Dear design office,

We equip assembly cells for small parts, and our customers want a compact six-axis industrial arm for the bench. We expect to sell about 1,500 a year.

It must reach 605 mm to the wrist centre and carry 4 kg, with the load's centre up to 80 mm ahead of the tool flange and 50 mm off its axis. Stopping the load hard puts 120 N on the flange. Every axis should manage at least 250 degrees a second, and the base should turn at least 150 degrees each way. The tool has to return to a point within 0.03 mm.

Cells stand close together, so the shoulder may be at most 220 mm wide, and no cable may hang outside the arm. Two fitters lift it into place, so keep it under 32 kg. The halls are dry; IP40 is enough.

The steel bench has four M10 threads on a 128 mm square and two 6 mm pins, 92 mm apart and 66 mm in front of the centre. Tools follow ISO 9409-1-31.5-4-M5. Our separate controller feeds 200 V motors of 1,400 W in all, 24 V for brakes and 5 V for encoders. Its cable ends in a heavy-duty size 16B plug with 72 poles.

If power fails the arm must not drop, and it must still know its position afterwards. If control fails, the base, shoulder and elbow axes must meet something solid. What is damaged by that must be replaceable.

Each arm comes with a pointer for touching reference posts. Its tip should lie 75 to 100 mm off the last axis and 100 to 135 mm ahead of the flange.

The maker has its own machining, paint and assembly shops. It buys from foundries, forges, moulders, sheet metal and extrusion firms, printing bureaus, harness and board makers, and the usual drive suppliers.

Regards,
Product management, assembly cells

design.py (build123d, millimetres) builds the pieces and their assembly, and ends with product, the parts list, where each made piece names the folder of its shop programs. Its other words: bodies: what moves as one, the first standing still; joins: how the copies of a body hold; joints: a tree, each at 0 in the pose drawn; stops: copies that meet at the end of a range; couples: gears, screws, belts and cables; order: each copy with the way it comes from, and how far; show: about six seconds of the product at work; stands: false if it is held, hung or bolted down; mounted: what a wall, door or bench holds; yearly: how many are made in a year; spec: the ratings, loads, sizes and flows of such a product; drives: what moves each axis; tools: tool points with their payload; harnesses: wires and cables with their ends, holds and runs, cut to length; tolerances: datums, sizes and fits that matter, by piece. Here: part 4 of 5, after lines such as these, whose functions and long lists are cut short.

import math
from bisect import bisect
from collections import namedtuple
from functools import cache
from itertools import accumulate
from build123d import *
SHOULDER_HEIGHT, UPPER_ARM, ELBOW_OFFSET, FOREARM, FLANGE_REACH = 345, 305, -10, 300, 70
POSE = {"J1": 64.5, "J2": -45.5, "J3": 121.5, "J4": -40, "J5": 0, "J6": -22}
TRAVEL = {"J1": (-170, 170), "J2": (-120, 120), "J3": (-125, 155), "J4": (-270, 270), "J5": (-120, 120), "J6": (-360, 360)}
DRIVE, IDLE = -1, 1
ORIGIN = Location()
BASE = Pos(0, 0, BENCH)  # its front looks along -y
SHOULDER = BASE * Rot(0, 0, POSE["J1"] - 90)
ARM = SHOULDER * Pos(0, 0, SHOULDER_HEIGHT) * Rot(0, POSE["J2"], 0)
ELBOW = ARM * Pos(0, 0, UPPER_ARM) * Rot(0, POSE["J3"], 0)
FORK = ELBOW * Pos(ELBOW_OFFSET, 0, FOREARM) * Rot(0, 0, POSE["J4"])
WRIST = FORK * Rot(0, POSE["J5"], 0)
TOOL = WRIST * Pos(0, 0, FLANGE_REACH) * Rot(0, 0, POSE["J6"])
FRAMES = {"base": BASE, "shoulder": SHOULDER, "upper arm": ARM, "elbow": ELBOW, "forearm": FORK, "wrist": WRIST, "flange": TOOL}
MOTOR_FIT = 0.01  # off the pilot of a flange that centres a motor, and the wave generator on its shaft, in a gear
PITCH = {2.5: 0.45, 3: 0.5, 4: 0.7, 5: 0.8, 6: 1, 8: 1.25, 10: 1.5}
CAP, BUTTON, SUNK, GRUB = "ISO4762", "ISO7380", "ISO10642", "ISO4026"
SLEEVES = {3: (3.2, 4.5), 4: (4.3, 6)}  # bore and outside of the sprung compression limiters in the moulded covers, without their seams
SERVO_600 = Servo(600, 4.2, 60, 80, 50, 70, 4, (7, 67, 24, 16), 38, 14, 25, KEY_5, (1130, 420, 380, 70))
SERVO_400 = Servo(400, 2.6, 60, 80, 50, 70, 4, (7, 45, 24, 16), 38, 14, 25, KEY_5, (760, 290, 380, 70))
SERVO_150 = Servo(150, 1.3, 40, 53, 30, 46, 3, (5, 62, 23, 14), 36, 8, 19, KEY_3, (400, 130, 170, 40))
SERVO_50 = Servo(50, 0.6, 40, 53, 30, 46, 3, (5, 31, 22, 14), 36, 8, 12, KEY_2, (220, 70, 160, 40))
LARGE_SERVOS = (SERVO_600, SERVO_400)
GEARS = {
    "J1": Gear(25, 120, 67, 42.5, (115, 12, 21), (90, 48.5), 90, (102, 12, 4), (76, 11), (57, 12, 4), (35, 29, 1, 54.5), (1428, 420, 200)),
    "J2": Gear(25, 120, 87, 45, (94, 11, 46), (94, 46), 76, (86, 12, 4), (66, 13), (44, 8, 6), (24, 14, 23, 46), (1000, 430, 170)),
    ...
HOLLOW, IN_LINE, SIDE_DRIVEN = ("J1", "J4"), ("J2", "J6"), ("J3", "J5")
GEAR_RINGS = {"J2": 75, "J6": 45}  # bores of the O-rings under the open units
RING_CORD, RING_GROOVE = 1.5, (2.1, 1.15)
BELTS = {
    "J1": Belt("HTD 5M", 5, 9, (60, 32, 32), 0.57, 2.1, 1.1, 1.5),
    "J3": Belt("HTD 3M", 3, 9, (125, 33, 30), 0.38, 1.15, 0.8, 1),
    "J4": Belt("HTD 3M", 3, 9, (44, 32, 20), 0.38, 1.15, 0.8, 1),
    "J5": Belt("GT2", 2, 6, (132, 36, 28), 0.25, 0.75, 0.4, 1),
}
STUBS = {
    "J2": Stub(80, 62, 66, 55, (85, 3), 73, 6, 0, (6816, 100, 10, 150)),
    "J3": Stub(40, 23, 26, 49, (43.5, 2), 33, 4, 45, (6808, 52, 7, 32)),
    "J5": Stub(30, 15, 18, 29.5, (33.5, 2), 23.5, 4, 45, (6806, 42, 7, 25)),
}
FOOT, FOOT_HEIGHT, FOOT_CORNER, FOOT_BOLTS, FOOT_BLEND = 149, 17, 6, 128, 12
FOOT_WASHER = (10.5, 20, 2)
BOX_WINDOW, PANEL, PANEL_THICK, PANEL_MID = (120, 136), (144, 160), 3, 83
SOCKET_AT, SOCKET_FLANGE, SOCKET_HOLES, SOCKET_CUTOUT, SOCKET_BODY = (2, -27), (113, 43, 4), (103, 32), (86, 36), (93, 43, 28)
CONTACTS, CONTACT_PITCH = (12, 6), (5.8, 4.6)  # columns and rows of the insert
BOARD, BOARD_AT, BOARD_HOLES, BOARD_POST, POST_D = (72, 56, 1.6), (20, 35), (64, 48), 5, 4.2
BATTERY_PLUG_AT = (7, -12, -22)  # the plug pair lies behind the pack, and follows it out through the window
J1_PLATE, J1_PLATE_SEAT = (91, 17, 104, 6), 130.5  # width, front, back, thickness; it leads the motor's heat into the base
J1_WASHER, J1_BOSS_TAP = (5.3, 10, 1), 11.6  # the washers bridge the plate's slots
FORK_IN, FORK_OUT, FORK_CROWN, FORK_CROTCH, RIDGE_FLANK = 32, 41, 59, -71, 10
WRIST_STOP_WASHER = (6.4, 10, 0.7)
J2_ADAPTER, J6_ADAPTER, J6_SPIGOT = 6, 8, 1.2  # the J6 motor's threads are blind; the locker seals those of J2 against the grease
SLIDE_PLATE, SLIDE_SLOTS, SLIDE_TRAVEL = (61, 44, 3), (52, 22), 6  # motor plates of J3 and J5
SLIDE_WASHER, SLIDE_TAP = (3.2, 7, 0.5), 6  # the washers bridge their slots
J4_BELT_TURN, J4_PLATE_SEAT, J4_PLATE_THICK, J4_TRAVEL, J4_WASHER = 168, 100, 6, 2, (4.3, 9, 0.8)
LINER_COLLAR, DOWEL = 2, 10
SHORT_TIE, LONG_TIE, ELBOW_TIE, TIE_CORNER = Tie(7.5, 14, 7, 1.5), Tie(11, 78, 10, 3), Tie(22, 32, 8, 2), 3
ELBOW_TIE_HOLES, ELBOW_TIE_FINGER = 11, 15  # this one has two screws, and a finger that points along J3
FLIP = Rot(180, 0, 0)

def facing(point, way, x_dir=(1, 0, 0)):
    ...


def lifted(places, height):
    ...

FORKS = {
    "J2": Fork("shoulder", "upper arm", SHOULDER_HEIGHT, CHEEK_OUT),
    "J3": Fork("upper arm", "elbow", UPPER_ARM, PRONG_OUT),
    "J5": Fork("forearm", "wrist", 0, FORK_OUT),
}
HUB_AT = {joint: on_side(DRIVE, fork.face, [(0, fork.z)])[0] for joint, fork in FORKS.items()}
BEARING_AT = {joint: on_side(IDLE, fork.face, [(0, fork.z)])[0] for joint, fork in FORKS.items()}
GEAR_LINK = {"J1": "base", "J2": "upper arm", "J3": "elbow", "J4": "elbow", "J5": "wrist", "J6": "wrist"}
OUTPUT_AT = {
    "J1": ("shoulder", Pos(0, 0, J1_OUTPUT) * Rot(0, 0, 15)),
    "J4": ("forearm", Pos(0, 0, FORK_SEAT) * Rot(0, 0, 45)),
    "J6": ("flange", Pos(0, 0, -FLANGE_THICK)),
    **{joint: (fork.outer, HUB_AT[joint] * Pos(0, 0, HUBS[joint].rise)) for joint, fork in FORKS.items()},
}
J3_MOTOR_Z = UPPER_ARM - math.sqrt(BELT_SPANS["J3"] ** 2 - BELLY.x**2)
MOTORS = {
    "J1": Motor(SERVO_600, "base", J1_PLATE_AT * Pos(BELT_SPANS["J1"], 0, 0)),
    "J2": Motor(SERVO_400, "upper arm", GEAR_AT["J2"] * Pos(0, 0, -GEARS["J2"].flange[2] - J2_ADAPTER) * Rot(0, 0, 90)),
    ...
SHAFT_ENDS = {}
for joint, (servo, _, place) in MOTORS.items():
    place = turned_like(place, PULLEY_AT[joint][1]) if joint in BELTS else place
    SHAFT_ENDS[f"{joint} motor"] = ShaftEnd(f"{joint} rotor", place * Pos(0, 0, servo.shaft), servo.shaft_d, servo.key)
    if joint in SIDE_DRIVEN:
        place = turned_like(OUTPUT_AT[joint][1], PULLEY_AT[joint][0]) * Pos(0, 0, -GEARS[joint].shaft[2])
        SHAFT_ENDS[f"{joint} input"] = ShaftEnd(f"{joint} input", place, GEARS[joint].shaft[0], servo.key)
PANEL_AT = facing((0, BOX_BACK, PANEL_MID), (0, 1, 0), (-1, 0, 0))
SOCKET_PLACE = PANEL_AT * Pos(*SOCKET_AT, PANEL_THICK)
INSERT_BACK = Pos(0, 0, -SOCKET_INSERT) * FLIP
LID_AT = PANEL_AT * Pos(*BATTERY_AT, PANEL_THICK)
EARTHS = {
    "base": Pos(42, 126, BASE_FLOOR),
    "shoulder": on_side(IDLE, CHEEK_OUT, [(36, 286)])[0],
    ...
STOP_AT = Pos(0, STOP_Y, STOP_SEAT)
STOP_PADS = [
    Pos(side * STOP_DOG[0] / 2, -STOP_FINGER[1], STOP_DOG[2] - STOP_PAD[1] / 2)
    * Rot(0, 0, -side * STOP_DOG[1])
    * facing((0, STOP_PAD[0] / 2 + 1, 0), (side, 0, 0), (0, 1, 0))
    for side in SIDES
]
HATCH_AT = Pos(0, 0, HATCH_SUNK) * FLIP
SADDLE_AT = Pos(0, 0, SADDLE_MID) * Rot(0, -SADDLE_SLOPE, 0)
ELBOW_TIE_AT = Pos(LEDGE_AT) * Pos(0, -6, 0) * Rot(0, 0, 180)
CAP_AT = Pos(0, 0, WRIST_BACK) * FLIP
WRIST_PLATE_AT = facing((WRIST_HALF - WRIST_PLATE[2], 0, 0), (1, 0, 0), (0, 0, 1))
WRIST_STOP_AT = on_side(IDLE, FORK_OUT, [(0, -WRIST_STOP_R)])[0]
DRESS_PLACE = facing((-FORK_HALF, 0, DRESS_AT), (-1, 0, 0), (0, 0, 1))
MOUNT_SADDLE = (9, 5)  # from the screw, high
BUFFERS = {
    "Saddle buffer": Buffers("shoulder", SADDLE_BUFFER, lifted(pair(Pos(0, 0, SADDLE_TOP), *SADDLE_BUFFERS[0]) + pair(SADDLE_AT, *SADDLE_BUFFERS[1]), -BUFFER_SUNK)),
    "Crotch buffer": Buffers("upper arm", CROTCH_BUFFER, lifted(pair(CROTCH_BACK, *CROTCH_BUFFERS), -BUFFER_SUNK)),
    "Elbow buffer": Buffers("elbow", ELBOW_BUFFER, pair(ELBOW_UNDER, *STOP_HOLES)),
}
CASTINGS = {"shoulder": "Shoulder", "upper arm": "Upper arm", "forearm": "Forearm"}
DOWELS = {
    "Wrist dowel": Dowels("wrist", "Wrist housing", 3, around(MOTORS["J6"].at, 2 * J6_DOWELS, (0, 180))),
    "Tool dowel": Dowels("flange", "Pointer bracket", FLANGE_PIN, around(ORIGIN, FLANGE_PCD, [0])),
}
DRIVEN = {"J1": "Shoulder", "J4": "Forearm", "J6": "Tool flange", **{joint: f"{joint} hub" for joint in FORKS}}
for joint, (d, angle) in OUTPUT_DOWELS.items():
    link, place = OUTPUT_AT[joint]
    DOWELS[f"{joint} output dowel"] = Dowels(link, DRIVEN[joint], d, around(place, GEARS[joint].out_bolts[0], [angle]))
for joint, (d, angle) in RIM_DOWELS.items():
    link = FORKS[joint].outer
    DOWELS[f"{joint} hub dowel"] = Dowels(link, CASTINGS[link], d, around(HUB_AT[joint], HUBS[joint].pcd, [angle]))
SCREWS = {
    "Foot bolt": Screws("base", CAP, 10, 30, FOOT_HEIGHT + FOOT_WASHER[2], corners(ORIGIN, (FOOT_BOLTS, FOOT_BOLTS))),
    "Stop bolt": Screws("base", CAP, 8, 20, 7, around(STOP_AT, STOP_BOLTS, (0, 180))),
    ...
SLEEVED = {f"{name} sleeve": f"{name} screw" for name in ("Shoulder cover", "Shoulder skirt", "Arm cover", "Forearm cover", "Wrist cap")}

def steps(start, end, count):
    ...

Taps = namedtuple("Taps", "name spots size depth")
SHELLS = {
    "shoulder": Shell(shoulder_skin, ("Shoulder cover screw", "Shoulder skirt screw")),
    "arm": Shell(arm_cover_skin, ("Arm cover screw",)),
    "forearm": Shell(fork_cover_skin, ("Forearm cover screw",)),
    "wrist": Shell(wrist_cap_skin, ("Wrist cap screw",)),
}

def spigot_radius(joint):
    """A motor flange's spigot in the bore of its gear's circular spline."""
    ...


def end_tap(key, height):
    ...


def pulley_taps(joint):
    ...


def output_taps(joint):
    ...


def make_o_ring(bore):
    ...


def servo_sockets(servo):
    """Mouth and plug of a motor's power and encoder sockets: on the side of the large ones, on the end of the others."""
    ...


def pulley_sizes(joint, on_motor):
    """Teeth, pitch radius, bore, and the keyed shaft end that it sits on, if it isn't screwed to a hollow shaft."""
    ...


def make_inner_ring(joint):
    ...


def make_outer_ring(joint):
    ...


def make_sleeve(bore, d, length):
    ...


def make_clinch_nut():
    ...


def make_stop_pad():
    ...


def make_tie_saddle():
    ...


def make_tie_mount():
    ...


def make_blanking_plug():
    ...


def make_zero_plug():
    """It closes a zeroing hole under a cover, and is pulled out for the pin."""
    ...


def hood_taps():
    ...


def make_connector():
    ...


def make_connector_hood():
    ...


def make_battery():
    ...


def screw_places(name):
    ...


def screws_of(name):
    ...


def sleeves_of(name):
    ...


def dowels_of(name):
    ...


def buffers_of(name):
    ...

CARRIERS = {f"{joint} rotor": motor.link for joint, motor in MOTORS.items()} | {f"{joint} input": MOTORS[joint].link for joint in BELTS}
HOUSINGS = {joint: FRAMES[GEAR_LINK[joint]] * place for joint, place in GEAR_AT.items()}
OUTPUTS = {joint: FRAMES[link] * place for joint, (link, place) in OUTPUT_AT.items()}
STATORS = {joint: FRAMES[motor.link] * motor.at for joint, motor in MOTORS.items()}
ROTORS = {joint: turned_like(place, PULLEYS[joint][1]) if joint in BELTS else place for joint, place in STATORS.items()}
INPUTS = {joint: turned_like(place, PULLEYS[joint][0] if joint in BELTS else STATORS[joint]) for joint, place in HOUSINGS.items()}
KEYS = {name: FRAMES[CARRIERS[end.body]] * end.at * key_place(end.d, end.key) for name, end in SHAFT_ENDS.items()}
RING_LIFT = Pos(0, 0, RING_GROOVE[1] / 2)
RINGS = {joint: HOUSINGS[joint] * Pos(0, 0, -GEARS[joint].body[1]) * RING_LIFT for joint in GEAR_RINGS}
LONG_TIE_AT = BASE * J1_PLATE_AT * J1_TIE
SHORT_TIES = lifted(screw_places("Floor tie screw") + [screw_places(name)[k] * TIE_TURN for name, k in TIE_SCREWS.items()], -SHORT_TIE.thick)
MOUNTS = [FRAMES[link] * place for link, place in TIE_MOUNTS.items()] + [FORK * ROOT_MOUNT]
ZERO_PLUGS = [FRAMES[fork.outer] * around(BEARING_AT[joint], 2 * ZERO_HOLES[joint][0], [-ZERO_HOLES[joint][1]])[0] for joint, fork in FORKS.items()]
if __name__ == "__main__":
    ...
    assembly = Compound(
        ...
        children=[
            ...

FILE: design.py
            SHOULDER * BEARING_AT["J2"] * make_outer_ring("J2"),  # J2 bearing outer ring-1
            ARM * BEARING_AT["J3"] * make_inner_ring("J3"),  # J3 bearing inner ring-1
            ARM * BEARING_AT["J3"] * make_outer_ring("J3"),  # J3 bearing outer ring-1
            FORK * BEARING_AT["J5"] * make_inner_ring("J5"),  # J5 bearing inner ring-1
            FORK * BEARING_AT["J5"] * make_outer_ring("J5"),  # J5 bearing outer ring-1
            RINGS["J2"] * make_o_ring(GEAR_RINGS["J2"]),  # J2 O-ring-1
            RINGS["J6"] * make_o_ring(GEAR_RINGS["J6"]),  # J6 O-ring-1
            STATORS["J2"] * RING_LIFT * make_o_ring(SERVO_400.pilot),  # J2 motor O-ring-1
            STATORS["J6"] * RING_LIFT * make_o_ring(SERVO_50.pilot),  # J6 motor O-ring-1
            *[BASE * place * make_sleeve(*J1_WASHER) for place in lifted(SCREWS["J1 plate screw"].spots, J1_PLATE[3])],  # J1 plate washer
            *[ARM * place * make_sleeve(*SLIDE_WASHER) for place in lifted(SCREWS["J3 plate screw"].spots, SLIDE_PLATE[2])],  # J3 plate washer
            *[ELBOW * place * make_sleeve(*J4_WASHER) for place in lifted(SCREWS["J4 plate screw"].spots, J4_PLATE_THICK)],  # J4 plate washer
            *[FORK * place * make_sleeve(*SLIDE_WASHER) for place in lifted(SCREWS["J5 plate screw"].spots, SLIDE_PLATE[2])],  # J5 plate washer
            *[place * make_tie_mount() for place in MOUNTS],  # Tie mount
            *[BASE * place * make_sleeve(3, POST_D, BOARD_POST + PANEL_THICK) for place in lifted(SCREWS["Board screw"].spots, -BOARD_POST - PANEL_THICK)],  # Board post
            *[BASE * place * make_sleeve(*FOOT_WASHER) for place in lifted(SCREWS["Foot bolt"].spots, FOOT_HEIGHT)],  # Foot washer
            *[BASE * STOP_AT * place * make_stop_pad() for place in STOP_PADS],  # Stop pad
            *[place * buffer for place, buffer in buffers_of("Saddle buffer")],  # Saddle buffer
            *[place * buffer for place, buffer in buffers_of("Crotch buffer")],  # Crotch buffer
            *[place * buffer for place, buffer in buffers_of("Elbow buffer")],  # Elbow buffer
            FORK * WRIST_STOP_AT * make_sleeve(*WRIST_STOP_WASHER),  # Wrist stop washer-1
            FORK * DRESS_PLACE * make_tie_saddle(),  # Tie saddle-1
            *[place * make_zero_plug() for place in ZERO_PLUGS],  # Zero plug
            *[place * dowel for place, dowel in dowels_of("Wrist dowel")],  # Wrist dowel
            *[place * dowel for place, dowel in dowels_of("Tool dowel")],  # Tool dowel
            *[place * dowel for place, dowel in dowels_of("J1 output dowel")],  # J1 output dowel
            *[place * dowel for place, dowel in dowels_of("J2 output dowel")],  # J2 output dowel
            *[place * dowel for place, dowel in dowels_of("J3 output dowel")],  # J3 output dowel
            *[place * dowel for place, dowel in dowels_of("J4 output dowel")],  # J4 output dowel
            *[place * dowel for place, dowel in dowels_of("J5 output dowel")],  # J5 output dowel
            *[place * dowel for place, dowel in dowels_of("J6 output dowel")],  # J6 output dowel
            *[place * dowel for place, dowel in dowels_of("J2 hub dowel")],  # J2 hub dowel
            *[place * dowel for place, dowel in dowels_of("J3 hub dowel")],  # J3 hub dowel
            *[place * dowel for place, dowel in dowels_of("J5 hub dowel")],  # J5 hub dowel
            *[place * sleeve for place, sleeve in sleeves_of("Shoulder cover sleeve")],  # Shoulder cover sleeve
            *[place * sleeve for place, sleeve in sleeves_of("Shoulder skirt sleeve")],  # Shoulder skirt sleeve
            *[place * sleeve for place, sleeve in sleeves_of("Arm cover sleeve")],  # Arm cover sleeve
            *[place * sleeve for place, sleeve in sleeves_of("Forearm cover sleeve")],  # Forearm cover sleeve
            *[place * sleeve for place, sleeve in sleeves_of("Wrist cap sleeve")],  # Wrist cap sleeve
            FORK * Pos(0, 0, FORK_CROTCH) * make_blanking_plug(),  # Blanking plug-1
            *[BASE * place * FLIP * make_clinch_nut() for place in lifted(SCREWS["Socket screw"].spots, -PANEL_THICK)],  # Clinch nut
            BASE * SOCKET_PLACE * make_connector(),  # Connector-1
            BASE * SOCKET_PLACE * Pos(0, 0, SOCKET_BODY[2]) * make_connector_hood(),  # Connector hood-1
            BASE * LID_AT * FLIP * make_battery(),  # Battery-1
            *[place * screw for place, screw in screws_of("Foot bolt")],  # Foot bolt
            *[place * screw for place, screw in screws_of("Stop bolt")],  # Stop bolt
            *[place * screw for place, screw in screws_of("Bottom plate screw")],  # Bottom plate screw
            *[place * screw for place, screw in screws_of("Panel screw")],  # Panel screw
            *[place * screw for place, screw in screws_of("Socket screw")],  # Socket screw
            *[place * screw for place, screw in screws_of("Hood screw")],  # Hood screw
            *[place * screw for place, screw in screws_of("Battery lid screw")],  # Battery lid screw
            *[place * screw for place, screw in screws_of("Battery screw")],  # Battery screw
            *[place * screw for place, screw in screws_of("Board screw")],  # Board screw
            *[place * screw for place, screw in screws_of("Earth screw")],  # Earth screw
            *[place * screw for place, screw in screws_of("Shoulder earth screw")],  # Shoulder earth screw
            *[place * screw for place, screw in screws_of("Upper arm earth screw")],  # Upper arm earth screw
            *[place * screw for place, screw in screws_of("Elbow earth screw")],  # Elbow earth screw
            *[place * screw for place, screw in screws_of("Forearm earth screw")],  # Forearm earth screw
            *[place * screw for place, screw in screws_of("Wrist earth screw")],  # Wrist earth screw
            *[place * screw for place, screw in screws_of("Ground screw")],  # Ground screw
            *[place * screw for place, screw in screws_of("Tie saddle screw")],  # Tie saddle screw
            *[place * screw for place, screw in screws_of("Dress screw")],  # Dress screw
            *[place * screw for place, screw in screws_of("Wrist plate screw")],  # Wrist plate screw
            *[place * screw for place, screw in screws_of("J1 gear screw")],  # J1 gear screw
            *[place * screw for place, screw in screws_of("J1 pulley screw")],  # J1 pulley screw
            *[place * screw for place, screw in screws_of("J1 output screw")],  # J1 output screw
            *[place * screw for place, screw in screws_of("J1 motor screw")],  # J1 motor screw
            *[place * screw for place, screw in screws_of("J1 plate screw")],  # J1 plate screw
            *[place * screw for place, screw in screws_of("J1 motor end screw")],  # J1 motor end screw
            *[place * screw for place, screw in screws_of("Saddle plate screw")],  # Saddle plate screw
            *[place * screw for place, screw in screws_of("Shoulder cover screw")],  # Shoulder cover screw
            *[place * screw for place, screw in screws_of("Shoulder skirt screw")],  # Shoulder skirt screw
            *[place * screw for place, screw in screws_of("Oval plate screw")],  # Oval plate screw
            *[place * screw for place, screw in screws_of("J2 gear screw")],  # J2 gear screw
            *[place * screw for place, screw in screws_of("J2 output screw")],  # J2 output screw
            *[place * screw for place, screw in screws_of("J2 hub screw")],  # J2 hub screw
            *[place * screw for place, screw in screws_of("J2 stub screw")],  # J2 stub screw
            *[place * screw for place, screw in screws_of("J2 motor screw")],  # J2 motor screw
            *[place * screw for place, screw in screws_of("J2 motor end screw")],  # J2 motor end screw
            *[place * screw for place, screw in screws_of("Arm cover screw")],  # Arm cover screw
            *[place * screw for place, screw in screws_of("Arm plate screw")],  # Arm plate screw
            *[place * screw for place, screw in screws_of("Clamping hole screw")],  # Clamping hole screw
            *[place * screw for place, screw in screws_of("J3 gear screw")],  # J3 gear screw
            *[place * screw for place, screw in screws_of("J3 output screw")],  # J3 output screw
            *[place * screw for place, screw in screws_of("J3 hub screw")],  # J3 hub screw
            *[place * screw for place, screw in screws_of("J3 stub screw")],  # J3 stub screw
            *[place * screw for place, screw in screws_of("J3 motor screw")],  # J3 motor screw
            *[place * screw for place, screw in screws_of("J3 plate screw")],  # J3 plate screw
            *[place * screw for place, screw in screws_of("J3 input end screw")],  # J3 input end screw
            *[place * screw for place, screw in screws_of("J3 motor end screw")],  # J3 motor end screw
            *[place * screw for place, screw in screws_of("Elbow plate screw")],  # Elbow plate screw
            *[place * screw for place, screw in screws_of("Belt lid screw")],  # Belt lid screw
            *[place * screw for place, screw in screws_of("J4 gear screw")],  # J4 gear screw
            *[place * screw for place, screw in screws_of("J4 pulley screw")],  # J4 pulley screw
            *[place * screw for place, screw in screws_of("J4 output screw")],  # J4 output screw
            *[place * screw for place, screw in screws_of("J4 motor screw")],  # J4 motor screw
            *[place * screw for place, screw in screws_of("J4 plate screw")],  # J4 plate screw
            *[place * screw for place, screw in screws_of("J4 motor end screw")],  # J4 motor end screw
            *[place * screw for place, screw in screws_of("Forearm cover screw")],  # Forearm cover screw
            *[place * screw for place, screw in screws_of("Wrist stop screw")],  # Wrist stop screw
            *[place * screw for place, screw in screws_of("J5 gear screw")],  # J5 gear screw
            *[place * screw for place, screw in screws_of("J5 output screw")],  # J5 output screw
            *[place * screw for place, screw in screws_of("J5 hub screw")],  # J5 hub screw
            *[place * screw for place, screw in screws_of("J5 stub screw")],  # J5 stub screw
            *[place * screw for place, screw in screws_of("J5 motor screw")],  # J5 motor screw
            *[place * screw for place, screw in screws_of("J5 plate screw")],  # J5 plate screw
            *[place * screw for place, screw in screws_of("J5 input end screw")],  # J5 input end screw
            *[place * screw for place, screw in screws_of("J5 motor end screw")],  # J5 motor end screw
            *[place * screw for place, screw in screws_of("Wrist cap screw")],  # Wrist cap screw
            *[place * screw for place, screw in screws_of("J6 gear screw")],  # J6 gear screw
            *[place * screw for place, screw in screws_of("J6 output screw")],  # J6 output screw
            *[place * screw for place, screw in screws_of("J6 motor screw")],  # J6 motor screw
            *[place * screw for place, screw in screws_of("J6 motor end screw")],  # J6 motor end screw
            *[place * screw for place, screw in screws_of("Tool screw")],  # Tool screw
            *[place * screw for place, screw in screws_of("Pointer set screw")],  # Pointer set screw
            *[place * screw for place, screw in screws_of("Base tie screw")],  # Base tie screw
            *[place * screw for place, screw in screws_of("Floor tie screw")],  # Floor tie screw
            *[place * screw for place, screw in screws_of("Elbow tie screw")],  # Elbow tie screw
            *[place * screw for place, screw in screws_of("Cheek mount screw")],  # Cheek mount screw
            *[place * screw for place, screw in screws_of("Arm mount screw")],  # Arm mount screw
            *[place * screw for place, screw in screws_of("Forearm mount screw")],  # Forearm mount screw
            *[place * screw for place, screw in screws_of("Root mount screw")],  # Root mount screw
        ]
    )


# ================================================================ parts list
def point(place, x=0, y=0, z=0):
    return [round(value, 3) for value in (place * Pos(x, y, z)).position]


def way(place, x=0, y=0, z=1):
    return [round(value, 5) for value in (place * Pos(x, y, z)).position - place.position]


def threads(*all_taps, male=False):
    return [
        {"male": male, "d": taps.size, "pitch": PITCH[taps.size], "from": point(spot), "to": point(spot, z=-taps.depth)}
        for taps in all_taps
        for spot in taps.spots
    ]


def copies(name, count):
    return [f"{name}-{k + 1}" for k in range(count)]


def ones(*names):
    return [f"{name}-1" for name in names]


def gear_copies(joint):
    return ones(f"{joint} gear housing", f"{joint} gear output", f"{joint} wave generator", f"{joint} gear seal")


def motor_copies(joint):
    servo = MOTORS[joint].servo
    number = [other for other in MOTORS if MOTORS[other].servo is servo].index(joint) + 1
    return [f"Servo {servo.watts} W {part}-{number}" for part in ("stator", "rotor", "brake", "encoder")]


def plate_washers(joint):
    return copies(f"{joint} plate washer", len(SCREWS[f"{joint} plate screw"].spots))


def earth_screw(link):
    return "Earth screw" if link == "base" else f"{link.capitalize()} earth screw"


def bought(what, material, finish, grams, **more):
    return {"bought": what, "material": material, "finish": finish, "grams": grams, **more}


WHITE, WHITE_PLASTIC, BLACK, BLACK_PLASTIC = "#e8e6df paint", "#e8e6df plastic", "#1c1c1e paint", "#1c1c1e plastic"
MADE = [
    ("aluminium A356", WHITE, ["Base", "Shoulder", "Upper arm", "Elbow housing", "Forearm"]),
    ("aluminium A356", BLACK, ["Wrist housing"]),
    ("ABS", WHITE_PLASTIC, ["Right shoulder cover", "Left shoulder cover", "Right arm cover", "Left arm cover", "Forearm cover"]),
    ("ABS", BLACK_PLASTIC, ["Wrist cap"]),
    ("aluminium 5052-H32", WHITE, ["Right arm plate", "Left arm plate", "Saddle plate", "Elbow plate", "Belt lid"]),
    ("aluminium 5052-H32", BLACK, ["Wrist plate"]),
    ("steel DC01", WHITE, ["Connector panel", "Battery lid"]),
    ("steel DC01", "zinc steel", ["Bottom plate", "Slide plate", "Elbow tie bracket", "Short tie bracket"]),
    ("mild steel S235", "zinc steel", ["Long tie bracket"]),
    ("structural steel S355", "blackened steel", ["Stop block"]),
    ("stainless steel 304", "stainless steel", ["Oval plate"]),
    ("steel C45", "blackened steel", ["J2 hub", "J2 stub", "J3 stub", "J5 stub", "Tool flange"]),
    ("aluminium 7075-T6", "aluminium", ["J3 hub", "J5 hub"]),
    ("aluminium 6061-T6", "aluminium", ["J1 motor plate", "J4 motor plate", "J2 motor flange", "J2 spacer", "J3 spacer", "J5 spacer", "Pointer bracket", "Pointer holder"]),
    ("aluminium 6061-T6", BLACK, ["J6 motor flange"]),
    ("stainless steel 303", "stainless steel", ["Pointer"]),
    ("acetal (POM)", "white plastic", ["J1 liner", "J4 liner"]),
    ("FR4", "green", ["Encoder board"]),
]


def parts_list():
    pieces = {name: {"folder": name.lower().replace(" ", "_"), "material": material, "finish": finish} for material, finish, names in MADE for name in names}
    for joint, gear in GEARS.items():
        kind = "hollow" if joint in HOLLOW else "short cup" if GEAR_LINK[joint] == "wrist" else "high torque cup" if joint == "J2" else "cup"
        unit = f"strain wave reducer, {kind} set {gear.size}, {gear.ratio} to 1, {gear.torque} N m, built to drawing with a crossed roller bearing"
        hub = {"threads": threads(end_tap(MOTORS[joint].servo.key, -gear.shaft[2]))} if joint in SIDE_DRIVEN else {}
        hub = {"threads": threads(pulley_taps(joint))} if joint in HOLLOW else hub
        pieces[f"{joint} gear housing"] = bought(unit, "alloy steel", "blackened steel", gear.grams[0])
        pieces[f"{joint} gear output"] = bought(unit, "bearing steel", "bright steel", gear.grams[1], threads=threads(output_taps(joint)))
        pieces[f"{joint} wave generator"] = bought(unit, "alloy steel", "bright steel", gear.grams[2], **hub)
        pieces[f"{joint} gear seal"] = bought(unit, "rubber NBR", "black rubber", 1)
    for servo in (*LARGE_SERVOS, SERVO_150, SERVO_50):
        unit = f"AC servo motor 200 V {servo.watts} W, {servo.frame} flange, with keyway, shaft seal, 24 V brake and absolute encoder"
        kinds = (("stator", "steel", "aluminium"), ("rotor", "steel", "bright steel"), ("brake", "steel", BLACK), ("encoder", "PBT", BLACK_PLASTIC))
        for (part, material, finish), grams in zip(kinds, servo.grams):
            pieces[f"Servo {servo.watts} W {part}"] = bought(unit, material, finish, grams)
        pieces[f"Servo {servo.watts} W rotor"]["threads"] = threads(end_tap(servo.key, servo.shaft))
    for joint, belt in BELTS.items():
        length = belt.teeth[0] * belt.pitch
        what = f"timing belt {belt.kind}, {belt.width} wide, endless, {length} long"
        pieces[f"{joint} belt"] = bought(what, "rubber", "black rubber", round(length * belt.width * belt.pitch / 1400), flexible=True)
        for on_motor, name in enumerate((f"{joint} input pulley", f"{joint} motor pulley")):
            teeth, _, bore, keyed = pulley_sizes(joint, on_motor)
            fixing = "keyed blind" if keyed else "centring recess, bolt holes and"
            what = f"timing pulley {belt.kind}, {teeth} teeth, {belt.width} mm belt, one flange, {fixing} bore {bore}"
            pieces[name] = {"bought": what, "material": "aluminium 7075", "finish": "aluminium"}
    for name, (_, _, _, key) in SHAFT_ENDS.items():
        what = f"parallel key DIN6885 A {key.width} x {key.width} x {key.length}, steel C45"
        pieces[f"{name} key"] = {"bought": what, "material": "steel C45", "finish": "bright steel"}
    for name, dowels in DOWELS.items():
        pieces[name] = {"bought": f"ISO2338 {dowels.d}x{DOWEL}"}
    for name, (body, (d, height, size, stud), _) in BUFFERS.items():
        what, ends = f"urethane stop buffer {d} x {height}, 90 Shore A, stud M{size} x {stud}", threads(Taps("stud", [ORIGIN], size, stud), male=True)
        pieces[name] = {"bought": what, "material": "polyurethane rubber", "finish": "black rubber" if body == "elbow" else WHITE_PLASTIC, "threads": ends}
    for name, screw in SLEEVED.items():
        bore, d = SLEEVES[SCREWS[screw].size]
        pieces[name] = {"bought": f"split-seam compression limiter {bore} x {d} x {SCREWS[screw].grip}, steel", "material": "steel", "finish": "zinc steel"}
    for joint, stub in STUBS.items():
        number, outside, width, grams = stub.bearing
        for ring in ("inner", "outer"):
            what = f"sealed thin section bearing {stub.d} x {outside} x {width}, type {number}, clearance C3"
            pieces[f"{joint} bearing {ring} ring"] = bought(what, "bearing steel", "ground steel", grams / 2)
    for name, bore in (GEAR_RINGS | {f"{joint} motor": MOTORS[joint].servo.pilot for joint in IN_LINE}).items():
        pieces[f"{name} O-ring"] = {"bought": f"ORING {bore}x{RING_CORD}", "material": "rubber NBR"}
    for name, screws in SCREWS.items():
        pieces[name] = {"bought": f"{screws.standard} M{screws.size}x{screws.length}", "finish": "blackened steel"}
    for name in ("Foot bolt", "Dress screw", "Wrist cap screw", "Wrist plate screw", "J6 gear screw", *map(earth_screw, EARTHS)):
        pieces[name]["finish"] = "zinc steel"
    pieces["Foot bolt"]["hosted"] = True  # its thread is in the user's steel bench
    return pieces | {
        "Foot washer": {"bought": "ISO7089 M10"},
        "Board post": {"bought": f"STANDOFF M3x{BOARD_POST + PANEL_THICK}"},
        "Clinch nut": {"bought": "CLINCH M4"},
        "J1 plate washer": {"bought": "ISO7089 M5"},
        "J3 plate washer": {"bought": "ISO7089 M3"},
        "J4 plate washer": {"bought": "ISO7089 M4"},
        "J5 plate washer": {"bought": "ISO7089 M3"},
        "Wrist stop washer": bought("ribbed safety washer for M6, 6.4 x 10 x 0.7", "steel", "blackened steel", 0.25),
        "Tie saddle": bought("cable tie saddle for an M4 screw, black", "PA6", BLACK_PLASTIC, 2.5),
        "Tie mount": bought("cable tie mount for an M3 screw", "PA6", "white plastic", 0.5),
        "Stop pad": bought("urethane pad 10 x 8 x 2, 90 Shore A", "polyurethane rubber", "black rubber", 0.2),
        "Blanking plug": bought("blind rubber grommet for a 48 hole in a 5 wall, white", "rubber EPDM", WHITE_PLASTIC, 7),
        "Zero plug": bought("rubber plug for a 3 hole, with a flat head", "rubber EPDM", "black rubber", 0.1),
        "Connector": bought("heavy-duty bulkhead socket 16B, crimp insert of 72 poles and earth, 250 V 10 A", "aluminium", BLACK, 240, threads=threads(hood_taps())),
        "Connector hood": bought("heavy-duty plug 16B, 72 poles and earth, high side entry hood with M32 gland", "aluminium", BLACK, 300),
        "Battery": bought("lithium thionyl chloride battery pack 3.6 V, 2 x ER14335 on a tray, with lead and JST SM plug", "PVC", "#3a4f9a plastic", 32),
    }


def flange_tolerances(joint):
    """The two pilots of an in-line motor's flange are held close."""
    radius, z = ((GEARS[joint].flange[0] - MOTOR_FIT) / 2, J2_ADAPTER / 2) if joint == "J2" else (spigot_radius(joint), J6_ADAPTER + J6_SPIGOT / 2)
    return {"features": [{"at": point(ORIGIN, r, 0, z), "size": size} for r, size in ((radius, "h6"), (MOTORS[joint].servo.pilot / 2, "H6"))]}


def bodies():
    members = {
        "base": ones("Base"),
        "shoulder": ones("Shoulder", "Right shoulder cover", "Left shoulder cover", "Saddle plate", "J1 liner", "Tie mount", "Short tie bracket")
        + copies("Oval plate", 2),
        "upper arm": ones("Upper arm", "Right arm cover", "Left arm cover", "Right arm plate", "Left arm plate", "J2 motor flange", "Slide plate")
        + ["J2 O-ring-1", "J2 motor O-ring-1", "Tie mount-2", "Short tie bracket-2"],
        "elbow": ones("Elbow housing", "Elbow plate", "Belt lid", "J4 motor plate", "Elbow tie bracket"),
        "forearm": ones("Forearm", "J4 liner", "Blanking plug", "Wrist stop washer", "Tie saddle")
        + ["Slide plate-2", "Tie mount-3", "Tie mount-4", *copies("Forearm cover", 2)],
        "wrist": ones("Wrist housing", "Wrist cap", "Wrist plate", "J6 motor flange", "J6 O-ring", "J6 motor O-ring") + ["Short tie bracket-3"],
        "flange": ones("Tool flange", "Pointer bracket", "Pointer holder", "Pointer"),
        **{body: [] for body in CARRIERS},
    }
    for joint, motor in MOTORS.items():
        (housing, output, generator, seal), (stator, rotor, brake, encoder) = gear_copies(joint), motor_copies(joint)
        members[GEAR_LINK[joint]] += [housing, seal]
        members[OUTPUT_AT[joint][0]].append(output)
        members.get(f"{joint} input", members[f"{joint} rotor"]).append(generator)
        members[motor.link] += [stator, brake, encoder]
        members[f"{joint} rotor"].append(rotor)
    for joint in BELTS:
        members[MOTORS[joint].link] += [f"{joint} belt-1", *plate_washers(joint)]
        members[f"{joint} input"].append(f"{joint} input pulley-1")
        members[f"{joint} rotor"].append(f"{joint} motor pulley-1")
    for k, (joint, fork) in enumerate(FORKS.items(), 1):
        members[fork.outer] += [*ones(f"{joint} hub", f"{joint} bearing outer ring"), f"Zero plug-{k}"]
        members[fork.inner] += ones(f"{joint} stub", f"{joint} spacer", f"{joint} bearing inner ring")
    for name, end in SHAFT_ENDS.items():
        members[end.body].append(f"{name} key-1")
    for name, fixings in (SCREWS | DOWELS | BUFFERS | {sleeve: SCREWS[screw] for sleeve, screw in SLEEVED.items()}).items():
        members[fixings.body] += copies(name, len(fixings.spots))
    return members


def sleeve_copies(kind, side):
    """The sleeves in the cover of one side."""
    found = []
    for sleeve, screw in SLEEVED.items():
        if screw in SHELLS[kind].screws:
            spots = SCREWS[screw].spots
            found += [copy for copy, spot in zip(copies(sleeve, len(spots)), spots) if side * Plane(spot).z_dir.Y > -0.5]
    return found


# Each moulded cover's sleeves, and a place that looks out through it.
COVERS = {
    "Right shoulder cover-1": (sleeve_copies("shoulder", DRIVE), SHOULDER * HUB_AT["J2"]),
    "Left shoulder cover-1": (sleeve_copies("shoulder", IDLE), SHOULDER * BEARING_AT["J2"]),
    "Right arm cover-1": (sleeve_copies("arm", DRIVE), ARM * HUB_AT["J3"]),
    "Left arm cover-1": (sleeve_copies("arm", IDLE), ARM * BEARING_AT["J3"]),
    "Forearm cover-1": (sleeve_copies("forearm", DRIVE), FORK * HUB_AT["J5"]),
    "Forearm cover-2": (sleeve_copies("forearm", IDLE), FORK * BEARING_AT["J5"]),
    "Wrist cap-1": (sleeve_copies("wrist", DRIVE), WRIST * CAP_AT),
}
PRESSED = [
    *[(f"{joint} bearing inner ring-1", f"{joint} stub-1") for joint in FORKS],
    *[(post, "Connector panel-1") for post in copies("Board post", 4) + copies("Clinch nut", 4)],  # self-clinching, drawn without their knurls
    # Dowels are m6 in H7, drawn at size
    *[(dowel, f"{dowels.pressed_in}-1") for name, dowels in DOWELS.items() for dowel in copies(name, len(dowels.spots))],
    *[(sleeve, cover) for cover, (sleeves, _) in COVERS.items() for sleeve in sleeves],
    ("J1 liner-1", "Shoulder-1"),
    ("J4 liner-1", "Forearm-1"),
    ("Pointer holder-1", "Pointer bracket-1"),
    *[(f"Zero plug-{k}", f"{CASTINGS[fork.outer]}-1") for k, fork in enumerate(FORKS.values(), 1)],
]


# ================================================================ motion
AXES = {"J1": BASE, "J2": ARM * Rot(-90, 0, 0), "J3": ELBOW * Rot(-90, 0, 0), "J4": FORK, "J5": WRIST * Rot(-90, 0, 0), "J6": TOOL}
# Turns of each wave generator against the link that carries it, for one of the joint.
REDUCTION = {"J1": -120, "J2": 120, "J3": 101, "J4": -50, "J5": 81, "J6": -50}
# Rated and peak N m, within what both motor and gear give, and degrees a second.
# The seals of the hollow shafts drag. J1: (1.91 - 0.65) x 120 x 0.75 = 113. J4: (0.48 x 1.6 - 0.27) x 50 x 0.75 = 18.7,
# so that its rating takes two thirds of the torque of its motor, which is shut in the elbow.
RATINGS = {"J1": (67, 137, 283), "J2": (87, 167, 283), "J3": (36, 82, 309), "J4": (8.9, 26, 425), "J5": (7.8, 23, 327), "J6": (5.4, 16, 680)}


def joints():
    """The ranges are the controller's; just beyond them, J1, J2, J3 and J5 meet their stops."""
    links, found = list(FRAMES), []
    for (joint, axis), on, moves in zip(AXES.items(), links, links[1:]):
        travel = [end - POSE[joint] for end in TRAVEL[joint]]
        found.append({"name": joint, "type": "hinge", "on": on, "moves": moves, "at": point(OUTPUTS[joint]), "axis": way(axis), "range": travel})
    for body, link in CARRIERS.items():
        joint, shaft = body.split()
        place = (ROTORS if shaft == "rotor" else INPUTS)[joint]
        found.append({"name": body, "type": "hinge", "on": link, "moves": body, "at": point(place), "axis": way(AXES[joint])})
    return found


# Where the stops touch: joint, angle, and the two copies that meet.
STOPS = [
    ("J1", -172, "Stop pad-1", "Shoulder-1"),
    ("J1", 172, "Stop pad-2", "Shoulder-1"),
    ("J2", -122.2, "Saddle buffer-3", "Upper arm-1"),
    ("J2", 122.8, "Saddle buffer-1", "Upper arm-1"),
    ("J3", -127.1, "Crotch buffer-1", "Elbow housing-1"),
    ("J3", 156, "Elbow buffer-1", "Upper arm-1"),
    ("J5", -123, "Wrist stop screw-1", "Wrist housing-1"),
    ("J5", 123, "Wrist stop screw-1", "Wrist housing-1"),
]


def couples():
    found = []
    for joint, ratio in REDUCTION.items():
        housing, output, generator, _ = gear_copies(joint)
        driven = output if GEAR_LINK[joint] == MOTORS[joint].link else housing
        shaft = f"{joint} input" if f"{joint} input" in CARRIERS else f"{joint} rotor"
        found.append({"follows": shaft, "drive": joint, "ratio": ratio, "between": [generator, driven], "unit": True})
    for joint in BELTS:
        pulleys = ones(f"{joint} motor pulley", f"{joint} input pulley")
        found.append({"follows": f"{joint} rotor", "drive": f"{joint} input", "between": pulleys, "belt": f"{joint} belt-1"})
    return found


def move(seconds, *angles):
    return {"move": {joint: angle - POSE[joint] for joint, angle in zip(POSE, angles)}, "seconds": seconds}


SHOW = [
    move(1.2, 70, 22, 92, 0, 66, 0),
    move(0.5, 70, 34, 102, 0, 44, 0),
    move(0.5, 70, 22, 92, 0, 66, 0),
    move(0.9, -20, -10, 80, 90, -50, 90),
    move(0.9, -110, 22, 92, 0, 66, 180),
    move(0.5, -110, 34, 102, 0, 44, 180),
    move(0.5, -110, 22, 92, 0, 66, 180),
    move(1.5, *POSE.values()),
]


# ================================================================ order of assembly
def put(names, place=None, travel=0):
    """A step in which copies come in along a place's z axis: from above, or from below if the travel is negative."""
    names = [names] if isinstance(names, str) else names
    return {"put": names, "from": way(place, z=math.copysign(1, travel)), "travel": abs(travel)} if place else {"put": names}


def led(names, place, *moves):
    """A step with several straight moves, from the copies' place outward."""
    return {**put(names), "path": [way(place, *step) for step in moves]}


def group(name, *group_steps):
    return {"group": name, "steps": list(group_steps)}


def screwed(*names):
    """One step for the screws of each name that point the same way."""
    found = {}
    for name in names:
        for copy, place in zip(copies(name, len(SCREWS[name].spots)), screw_places(name)):
            travel = SCREWS[name].length + (12 if SCREWS[name].standard == GRUB else 2)
            found.setdefault((name, *way(place)), put([], place, travel))["put"].append(copy)
    return list(found.values())


def short_tie(number):
    return put(f"Short tie bracket-{number}", SHORT_TIES[number - 1], 20 if number == 1 else -20)


def pinned(*names):
    """One step for each dowel or buffer of these names."""
    sets = [(name, (DOWELS | BUFFERS)[name]) for name in names]
    return [put(f"{name}-{k}", FRAMES[fixings.body] * spot, 12) for name, fixings in sets for k, spot in enumerate(fixings.spots, 1)]


def dowelled(joint):
    """The piece that a gear drives, with its dowel."""
    return group(f"dowelled {DRIVEN[joint]}", put(f"{DRIVEN[joint]}-1"), put(f"{joint} output dowel-1", OUTPUTS[joint], -30))


def key_in(name):
    return put(f"{name} key-1", KEYS[name], 5)


def motor_group(joint, plate, *more):
    place, hub = STATORS[joint], "motor pulley" if joint in BELTS else "wave generator"
    ring = [put(f"{joint} motor O-ring-1", place, 30)] if joint in IN_LINE else []
    on_shaft = [put(f"{joint} {hub}-1", place, 30), *screwed(f"{joint} motor end screw")]
    on_plate = [put(plate, place, 40), *screwed(f"{joint} motor screw")]
    return group(f"{joint} motor", put(motor_copies(joint)), key_in(f"{joint} motor"), *ring, *on_plate, *on_shaft, *more)


def gear_unit(joint):
    """The parts of a gear that go in together."""
    return [copy for copy in gear_copies(joint) if not (joint in IN_LINE and "generator" in copy)]


def cover_group(cover):
    sleeves, place = COVERS[cover]
    return group(f"sleeved {cover}", put(cover), put(sleeves, place, -25))


def fork_joint(joint, *motor, tie=None):
    """The gear and hub go in through one side of the fork, then the bearing and stub through the other."""
    drive, idle, bearing = HOUSINGS[joint], AXES[joint], ones(f"{joint} bearing inner ring", f"{joint} bearing outer ring")
    fitting = put(f"{joint} O-ring-1", drive, -10) if joint in IN_LINE else key_in(f"{joint} input")
    return [
        *pinned(f"{joint} hub dowel"),
        *motor,
        group(f"{joint} gear", put(gear_unit(joint)), fitting),
        put(f"@{joint} gear", drive, 70),
        *screwed(f"{joint} gear screw"),
        dowelled(joint),
        put(f"@dowelled {joint} hub", drive, 40),
        *screwed(f"{joint} output screw", f"{joint} hub screw"),
        group(f"{joint} stub", put(f"{joint} stub-1"), put(bearing, idle, -25), put(f"{joint} spacer-1", idle, -15)),
        put(f"@{joint} stub", idle, 40),
        *([short_tie(tie)] if tie else []),
        *screwed(f"{joint} stub screw"),
    ]


def side_drive(joint, plate):
    """The belt goes on slack, and is drawn tight by the motor before its plate is screwed down."""
    return [
        motor_group(joint, plate),
        put(f"@{joint} motor", STATORS[joint], 130),
        put(f"{joint} belt-1", STATORS[joint], 30),
        put(f"{joint} input pulley-1", STATORS[joint], 30),
        *screwed(f"{joint} input end screw"),
        put(plate_washers(joint), STATORS[joint], 30),
        *screwed(f"{joint} plate screw"),
    ]


ORDER = [
    put("Base-1"),
    group("stop", put("Stop block-1"), *[put(cushion, BASE * place, 10) for cushion, place in zip(copies("Stop pad", 2), STOP_PADS)]),
    put("@stop", BASE, 30),
    *screwed("Stop bolt", "Ground screw"),
    group("J1 gear", put(gear_copies("J1")), put("J1 input pulley-1", BASE, -30), *screwed("J1 pulley screw")),
    put("@J1 gear", BASE, 80),
    *screwed("J1 gear screw"),
    motor_group("J1", "J1 motor plate-1", put("Long tie bracket-1", BASE, -20), *screwed("Base tie screw")),
    # With the base upside down, the belt is laid round the gear's pulley in plain view, and the motor is lowered onto its bosses.
    put("J1 belt-1", BASE, -150),
    put("@J1 motor", BASE, -160),
    put(plate_washers("J1"), BASE, -160),
    *screwed("J1 plate screw"),
    dowelled("J1"),
    put("@dowelled Shoulder", BASE, 50),
    *screwed("J1 output screw"),
    put("J1 liner-1", BASE, 300),
    short_tie(1),
    *screwed("Floor tie screw"),
    put("Saddle plate-1", SHOULDER * SADDLE_AT, 200),
    *screwed("Saddle plate screw"),
    *pinned("Saddle buffer"),
    group("closed upper arm", put("Upper arm-1"), *screwed("Clamping hole screw")),
    put("@closed upper arm", ARM, 180),
    *fork_joint("J2", motor_group("J2", "J2 motor flange-1"), put("@J2 motor", STATORS["J2"], 160), tie=2),
    *pinned("Crotch buffer"),
    put("Elbow housing-1", ARM, 130),
    *pinned("Elbow buffer"),
    *fork_joint("J3"),
    *side_drive("J3", "Slide plate-1"),
    group("J4 gear", put(gear_copies("J4")), put("J4 input pulley-1", ELBOW, -20), *screwed("J4 pulley screw")),
    put("@J4 gear", ELBOW, 70),
    *screwed("J4 gear screw"),
    # The belt goes in through the side hatch and the motor through the back. The plate is levered outward from the side, and screwed down from behind.
    led("J4 belt-1", ELBOW, (0, 0, -30), (8.3, 0, 0), (0, 80, 0)),
    motor_group("J4", "J4 motor plate-1"),

    led("@J4 motor", ELBOW, (1, 0, -10), (3, 0, -3), (5, 0, -5), (17.5, 0, -2), (0, 0, -150)),
    put(plate_washers("J4"), ELBOW, -150),
    *screwed("J4 plate screw"),
    put("Elbow tie bracket-1", ELBOW, -60),
    *screwed("Elbow tie screw"),
    dowelled("J4"),
    put("@dowelled Forearm", FORK, 40),
    put("J4 liner-1", FORK, 260),
    put("Tie mount-4", FORK, 20),
    *screwed("J4 output screw", "Root mount screw"),
    put("Blanking plug-1", FORK, 130),
    motor_group("J6", "J6 motor flange-1"),
    dowelled("J6"),
    group(
        "wrist",
        put("Wrist housing-1"),
        *pinned("Wrist dowel"),
        put("@J6 motor", WRIST, 90),
        put("J6 O-ring-1", WRIST, 30),
        put(gear_unit("J6"), WRIST, 30),
        *screwed("J6 gear screw"),
        put("@dowelled Tool flange", WRIST, 20),
        *screwed("J6 output screw"),
    ),
    put("@wrist", FORK, 100),
    *fork_joint("J5", tie=3),
    put("Wrist stop washer-1", AXES["J5"], 20),
    *screwed("Wrist stop screw"),
    *side_drive("J5", "Slide plate-2"),
    *[put(mount, place, 20) for mount, place in zip(copies("Tie mount", 3), MOUNTS)],
    *[put(plug, place, 10) for plug, place in zip(copies("Zero plug", 3), ZERO_PLUGS)],
    led("Earth screw-1", BASE, (0, 0, 20), (0, 60, 0)),
    led("Wrist earth screw-1", WRIST, (0, 0, -20), (60, 0, 0)),
    *screwed(*map(earth_screw, list(EARTHS)[1:-1]), "Cheek mount screw", "Arm mount screw", "Forearm mount screw"),
    group("battery", put("Battery lid-1"), put("Battery-1", PANEL_AT, -20), *screwed("Battery screw")),
    group(
        "panel",
        put("Connector panel-1"),
        put(copies("Board post", 4), PANEL_AT, 15),
        put(copies("Clinch nut", 4), PANEL_AT, -10),
        put("Encoder board-1", PANEL_AT, -20),
        put("Connector-1", PANEL_AT, 20),
        put("@battery", PANEL_AT, 45),
        *screwed("Board screw", "Socket screw", "Battery lid screw"),
    ),
    put("@panel", PANEL_AT, 45),
    put("Bottom plate-1", HATCH_AT, 20),
    *screwed("Panel screw", "Bottom plate screw"),
    put("Elbow plate-1", ELBOW, -30),
    led("Belt lid-1", ELBOW, (0, 4, 0), (0, 0, 8), (0, 50, 0)),
    *screwed("Elbow plate screw", "Belt lid screw"),
    *map(cover_group, COVERS),
    led("@sleeved Wrist cap-1", WRIST, (0, 0, -11), (100, 0, 0)),
    *[led(f"Wrist cap screw-{k}", WRIST, (0, 0, -28), (100 if k > 2 else -100, 0, 0)) for k in range(1, 5)],
    put("Wrist plate-1", WRIST * WRIST_PLATE_AT, 20),
    put("Tie saddle-1", FORK * DRESS_PLACE, 20),
    *screwed("Wrist plate screw", "Tie saddle screw", "Dress screw"),
    put(ones("Right arm plate", "Oval plate"), AXES["J2"], -70),
    put(["Left arm plate-1", "Oval plate-2"], AXES["J2"], 70),
    *[put(f"@sleeved {cover}", place, 70) for cover, (_, place) in COVERS.items() if cover != "Wrist cap-1"],
    *screwed("Arm plate screw", "Arm cover screw", "Shoulder cover screw", "Shoulder skirt screw", "Oval plate screw", "Forearm cover screw"),
    group(
        "pointer",
        put("Pointer bracket-1"),
        put("Tool dowel-1", TOOL, -15),
        put("Pointer holder-1", TOOL, 20),
        put("Pointer-1", TOOL, 100),
        *screwed("Pointer set screw"),
    ),
    put("@pointer", TOOL, 30),
    put("Connector hood-1", PANEL_AT, 30),
    *screwed("Tool screw", "Hood screw"),
    *[led(f"{name}-{k}", BASE, (0, 0, 40), (60 if k > 2 else -60, 0, 0)) for name in ("Foot washer", "Foot bolt") for k in range(1, 5)],
]


# ================================================================ wiring
# Every rail comes from the separate controller through the connector; its two-channel stop circuit
# cuts the six inverters and the brake supply, and the brakes then close by their springs.
#   Motors    200 V three-phase, one inverter each: J1 4.2 A (4.8 peak, limited in the inverter itself for the sake of the J1 stop), J2 2.6 A (7.8), J3, J4 1.3 A (3.9), J5, J6 0.6 A (1.8); wires U, V, W, PE.
#   Brakes    24 V 0.3 A, one switched output each; wires BK+ and BK- in the motor's plug.
#   Encoders  5 V 0.5 A in all, through fuse F1 of the encoder board.
#   Feedback  each encoder has its own twisted RS-485 pair and frame wire FG to its own input of the controller, terminated there and in the encoder.
#             The screens of the controller's cable end on the FG poles; inside the earthed castings the pairs lie loose, to bear the twist.
#   Backup    3.6 V 0.2 mA from the battery, through fuse F2 and a diode, to each encoder.
#             The double-layer capacitor C3, charged through R1, keeps their counts while the pack is changed at its plug.
#   Earth     each of the six castings has its own screw and its own wire from the connector; the longest has 0.06 ohm.
#   Plugs     200 V passes only the connector, Micro-Fit (600 V), Nano-Fit and JST PA (250 V); the others carry 5 V at most.
#   Contacts  the connector's crimp barrels take AWG26 and thicker; no thinner wire ends there.
# J1 is reached by the harnesses "Base motor" and "Base encoder", J2 to J4 by "Arm", J5 and J6 by "Forearm".
# These last two are plugged together behind the belt lid. Each link plug passes the J4 liner, so the forearm comes off with its wiring.
ENCODER_NETS = ["+5V", "GND", "VBAT"]
ENCODER_WIRES = [("red", 0.08), ("black", 0.08), ("orange", 0.001)]
DATA_WIRES = [("SD+", "twisted pair blue", 0.03), ("SD-", "twisted pair violet", 0.03), ("FG", "grey", 0)]
BATTERY_WIRES = [("CELL", "red"), ("GND", "black")]
ARM_JOINTS, WRIST_JOINTS = ("J2", "J3", "J4"), ("J5", "J6")


def arm_plug_pin(k, net):
    """The pin that carries a net to the arm's k-th encoder, in the board's two-row plug."""
    return {"+5V": 2 * k + 1, "GND": 2 * k + 2, "VBAT": 11 + k}[net]


def plug_end(copy, place, plug):
    return {"on": copy, "by": plug, "at": point(place), "out": way(place), "row": way(place, 1, 0, 0)}


def motor_end(joint, encoder=False):
    servo = MOTORS[joint].servo
    place, plug = servo_sockets(servo)[encoder]
    return plug_end(motor_copies(joint)[2 if servo in LARGE_SERVOS else 3], STATORS[joint] * place, plug)


def contacts_end(first, count):
    """Poles of the connector's insert, counted down its columns."""
    back, (columns, rows) = BASE * SOCKET_PLACE * INSERT_BACK, CONTACTS
    cells = [divmod(pole - 1, rows) for pole in range(first, first + count)]
    spots = [((column - (columns - 1) / 2) * CONTACT_PITCH[0], (row - (rows - 1) / 2) * CONTACT_PITCH[1]) for column, row in cells]
    middle = [sum(values) / count for values in zip(*spots)]
    pins = {str(pin): point(back, *spot) for pin, spot in enumerate(spots, 1)}
    return {"on": "Connector-1", "by": "ferrule", "at": point(back, *middle), "out": way(back), "pins": pins}


def link_ends(side, other):
    """The halves of the link plugs whose wires leave toward that side of the elbow."""
    places = [ELBOW * facing((LINKS_X, 0, z), (0, side, 0), (0, 0, 1)) for z in steps(*LINKS_Z, len(LINKS) - 1)]
    return {
        name: plug_end("Elbow housing-1", place, plug) | {"mates": f"{other}.{name}"} | ({"keyed": key} if key else {})
        for (name, (plug, key)), place in zip(LINKS.items(), places)
    }


def link_runs(side, fork, length):
    """The branches from a fork to the link plugs; each is longer than the last, so that the plugs follow each other through the liner."""
    heights = steps(*LINKS_Z, len(LINKS) - 1)
    return [[fork, length + z - heights[0], *lay(ELBOW, (LINKS_X, side * 25, z - 8)), name] for name, z in zip(LINKS, heights)]


def threaded(ends):
    """Plugs whose crimped contacts are drawn through the joints first, and are then pushed into their housings."""
    return {name: end | {"fitted_in_place": True} for name, end in ends.items()}


def later(places):
    """Ends and holds that are closed when all six joints are built."""
    return {name: place | {"after": "Forearm mount screw-1"} for name, place in places.items()}


def motor_ends(*joints):
    return {f"{joint} {name}": motor_end(joint, encoder) for joint in joints for encoder, name in enumerate(("power", "encoder"))}


def earth_end(link):
    place = FRAMES[link] * EARTHS[link]
    lug = f"ring M{SCREWS[earth_screw(link)].size}"
    return {"on": f"{earth_screw(link)}-1", "by": lug, "at": point(place), "out": way(place, -1, 0, 0), "row": way(place)}


def board_end(reference):
    return {"board": "Encoder board-1", "ref": reference}


def battery_plug(side, other):
    """The half of the battery's plug pair whose wires leave toward that side."""
    place = BASE * LID_AT * facing(BATTERY_PLUG_AT, (side, 0, 0), (0, 1, 0))
    return plug_end("Battery-1", place, "JST SM 2") | {"mates": f"{other}.plug"}


def pins(end, after=0, count=6):
    return [f"{end}.{after + k + 1}" for k in range(count)]


def power_wires(joint, sources, targets):
    servo = MOTORS[joint].servo
    gauge = {SERVO_600: 20, SERVO_400: 20, SERVO_150: 24, SERVO_50: 26}[servo]
    cores = [(name, gauge, colour, servo.amps) for name, colour in (("U", "red"), ("V", "white"), ("W", "black"))]
    cores += [("PE", gauge, "green-yellow", 0), ("BK+", 26, "yellow", 0.3), ("BK-", 26, "brown", 0.3)]
    return [[f"{joint} {name}", a, b, f"AWG{size} PTFE flex {colour}", amps] for (name, size, colour, amps), a, b in zip(cores, sources, targets)]


def earth_wire(link, source, target=None):
    return [f"{link.capitalize()} PE", source, target or f"{link} earth.1", "AWG20 PTFE flex green-yellow"]


def encoder_wires(sources, targets):
    return [[net, a, b, f"AWG28 PTFE flex {colour}", amps] for net, (colour, amps), a, b in zip(ENCODER_NETS, ENCODER_WIRES, sources, targets)]


def data_wires(joint, sources, targets):
    return [[f"{joint} {net}", a, b, f"AWG26 PTFE flex {kind}", amps] for (net, kind, amps), a, b in zip(DATA_WIRES, sources, targets)]


def battery_wires(source, target):
    return [[net, a, b, f"AWG26 {colour}", 0.001] for (net, colour), a, b in zip(BATTERY_WIRES, pins(source), pins(target))]


def bracket_tie(copy, place, sizes, beside, heading):
    """A tie near the end of a bracket's leg, with the bundle's middle so far beside the leg."""
    # The turn of silicone tape that pads the wires under each tie isn't drawn
    return {"tie": copy, "at": point(place, sizes.reach + sizes.thick + beside, 0, sizes.height - 6), "along": way(place, z=heading)}


def elbow_tie(at, along):
    """A tie on the elbow's bracket; at is counted from the root of its leg."""
    return breakout(ELBOW * ELBOW_TIE_AT * Pos(ELBOW_TIE.reach, 0, 0), at, along) | {"tie": "Elbow tie bracket-1"}


def mount_tie(number, above):
    place = MOUNTS[number - 1]
    return {"tie": f"Tie mount-{number}", "at": point(place, MOUNT_SADDLE[0], 0, MOUNT_SADDLE[1] + above), "along": way(place, 1, 0, 0)}


def breakout(place, at, along):
    return {"at": point(place, *at), "along": way(place, *along)}


def sleeved(*via):
    """A run at rest; those that cross a joint stay loose, so that their wires can twist."""
    return {"via": list(via), "cover": "braid"}


def lay(place, *points):
    return [point(place, *spot) for spot in points]


# The link plugs lie in a row along the elbow's underside: kind, and the keying of like ones.
LINKS_X, LINKS_Z = 27, (50, 94)
LINKS = {
    "J5 power link": ("Nano-Fit 2x3", "key A, black"),
    "J6 power link": ("Nano-Fit 2x3", "key B, natural"),
    "J5 encoder link": ("DF11 2x3", None),
    "J6 encoder link": ("DF11 2x4", None),
    "earth link": ("Nano-Fit 2", None),
}
ARM_POWER = {joint: f"{joint} power" for joint in ARM_JOINTS} | {joint: f"{joint} power link" for joint in WRIST_JOINTS}
ARM_SIGNALS = {joint: f"{joint} encoder" for joint in ARM_JOINTS} | {joint: f"{joint} encoder link" for joint in WRIST_JOINTS}

# It is drawn through J1 and tied at both ends while the saddle is still open, and is led on once the arm is built.
ARM_HARNESS = {
    "name": "Arm",
    "after": "Floor tie screw-1",
    "ends": {
        "data": contacts_end(19, 15),
        "power": contacts_end(37, 35),
        "board": board_end("J3"),
        **later({f"{link} earth": earth_end(link) for link in ("shoulder", "upper arm", "elbow")}),
        **later(threaded(motor_ends(*ARM_JOINTS) | link_ends(DRIVE, "Forearm"))),
    },
    "holds": {
        "base fork": breakout(BASE, (-39, 62, 46), (0, -1, -0.3)),
        "base": bracket_tie("Long tie bracket-1", LONG_TIE_AT, LONG_TIE, 5, -1),
        "floor": bracket_tie("Short tie bracket-1", SHORT_TIES[0], SHORT_TIE, 5, 1),
        "J2 fork": breakout(ARM, (-6, 30, 76), (-0.2, 0, 1)),
        "J3 fork": breakout(ARM, (-24, 68, J3_MOTOR_Z), (0, 0, 1)),
        "link fork": breakout(ELBOW, (22, -12, 30), (0.5, -0.7, 0.5)),
        **later(
            {
                "cheek": mount_tie(1, 5),
                "J2 stub": bracket_tie("Short tie bracket-2", SHORT_TIES[1], SHORT_TIE, 4.8, 1),
                "prong": mount_tie(2, 3.9),
                "J3 axis": elbow_tie((-3.7, 6 - ELBOW_TIE_FINGER, ELBOW_TIE.height - ELBOW_TIE.width / 2), (0, 1, 0)),
            }
        ),
    },
    "runs": [
        ["data", 145, "base fork"],
        ["power", 140, "base fork"],
        ["board", 148, "base fork"],
        sleeved("base fork", 105, *lay(BASE, (-32, 25, 26), (-10, 6, 26)), "base"),
        ["base", 190, *lay(BASE, (0, 0, 120), (0, 0, 190)), "floor"],
        sleeved("floor", 113, *lay(SHOULDER, (10, 16, 237), (12, 58, 232), (2, 80, 246)), "cheek"),
        ["cheek", 47, "shoulder earth"],
        ["cheek", 126, *lay(SHOULDER, (0, 84, 320)), *lay(ARM, (0, 84, 12)), "J2 stub"],
        ["J2 stub", 80, *lay(ARM, (0, 47, 30), (0, 38, 48)), "J2 fork"],
        ["J2 fork", 45, "J2 power"],
        ["J2 fork", 46, "J2 encoder"],
        sleeved("J2 fork", 111, *lay(ARM, (-18, 36, 126), (-22, 56, 148)), "J3 fork"),
        ["J3 fork", 27, "J3 power"],
        ["J3 fork", 95, *lay(ARM, (-34, 70, 186), (-44, 66, 176)), "J3 encoder"],
        ["J3 fork", 72, "upper arm earth"],
        ["J3 fork", 37, "prong", 185, *lay(ARM, (-10, 76, 275)), *lay(ELBOW, (0, 70, 0), (0, 40, 0)), "J3 axis", 48, "link fork"],
        ["J3 axis", 72, *lay(ELBOW, (-8, -12, -8), (-20, -12, -28), (-34, -5, -31)), "J4 power"],
        ["J3 axis", 84, *lay(ELBOW, (-6, -12, -8), (-18, -8, -30), (-34, 8, -33)), "J4 encoder"],
        ["J3 axis", 80, *lay(ELBOW, (8, -8, -6), (18, 10, -12), (18, 34, -18)), "elbow earth"],
        *link_runs(DRIVE, "link fork", 50),
    ],
    "wires": [
        *[wire for k, (joint, end) in enumerate(ARM_POWER.items()) for wire in power_wires(joint, pins("power", 6 * k), pins(end))],
        *map(earth_wire, list(EARTHS)[1:], pins("power", 30), [None, None, None, *pins("earth link")]),
        *[wire for k, end in enumerate(ARM_SIGNALS.values()) for wire in encoder_wires([f"board.{arm_plug_pin(k, net)}" for net in ENCODER_NETS], pins(end))],
        *[wire for k, (joint, end) in enumerate(ARM_SIGNALS.items()) for wire in data_wires(joint, pins("data", 3 * k), pins(end, 3))],
    ],
}
# It is drawn through J4 and tied at the root while the forearm is still empty, and is led on once the wrist is in.
FOREARM_HARNESS = {
    "name": "Forearm",
    "after": "Root mount screw-1",
    "ends": later({f"{link} earth": earth_end(link) for link in ("forearm", "wrist")} | threaded(motor_ends(*WRIST_JOINTS)) | link_ends(IDLE, "Arm")),
    "holds": {
        "link fork": breakout(ELBOW, (22, 28, 24), (0, 0, -1)),
        "elbow": elbow_tie((ELBOW_TIE.thick + 3, 0, 7), (0, 0, 1)),
        "root": mount_tie(4, 3),
        "J5 fork": breakout(FORK, (-14, 48, -98), (0, 0, 1)),
        "J6 fork": breakout(WRIST, (0, 22.5, -24), (0, 0, -1)),
        **later({"forearm": mount_tie(3, 2.2), "J5 stub": bracket_tie("Short tie bracket-3", SHORT_TIES[2], SHORT_TIE, 2.1, 1)}),
    },
    "runs": [
        *link_runs(IDLE, "link fork", 42),
        ["link fork", 95, *lay(ELBOW, (16, 30, -14), (6, 22, -32), (-4, 6, -35)), "elbow"],
        ["elbow", 204, *lay(ELBOW, (ELBOW_OFFSET, 0, 100), (ELBOW_OFFSET, 0, 155)), "root"],
        ["root", 60, *lay(FORK, (-10, 24, -126), (-15, 40, -118)), "J5 fork"],
        ["J5 fork", 55, *lay(FORK, (-6, 53, -86), (4, 52, -98)), "J5 power"],
        ["J5 fork", 85, *lay(FORK, (-4, 48, -76), (16, 48, -78), (12, 49, -93)), "J5 encoder"],
        ["J5 fork", 45, "forearm earth"],
        # At J5 the wires lie in one loose turn round the axis, which winds up and unwinds.
        ["J5 fork", 25, "forearm", 190, *lay(FORK, (-28, 48, -20), (-22, 48, 20), (10, 48, 27), (27, 48, 2), (16, 52, -14)), "J5 stub"],
        ["J5 stub", 34, *lay(WRIST, (0, 22.5, -10)), "J6 fork"],
        ["J6 fork", 50, "J6 power"],
        ["J6 fork", 59, "J6 encoder"],
        ["J6 fork", 30, "wrist earth"],
    ],
    "wires": [
        *[wire for joint in WRIST_JOINTS for wire in power_wires(joint, pins(ARM_POWER[joint]), pins(f"{joint} power"))],
        *map(earth_wire, ("forearm", "wrist"), pins("earth link")),
        *[wire for joint in WRIST_JOINTS for wire in encoder_wires(pins(ARM_SIGNALS[joint]), pins(f"{joint} encoder"))],
        *[wire for joint in WRIST_JOINTS for wire in data_wires(joint, pins(ARM_SIGNALS[joint], 3), pins(f"{joint} encoder", 3))],
    ],
}
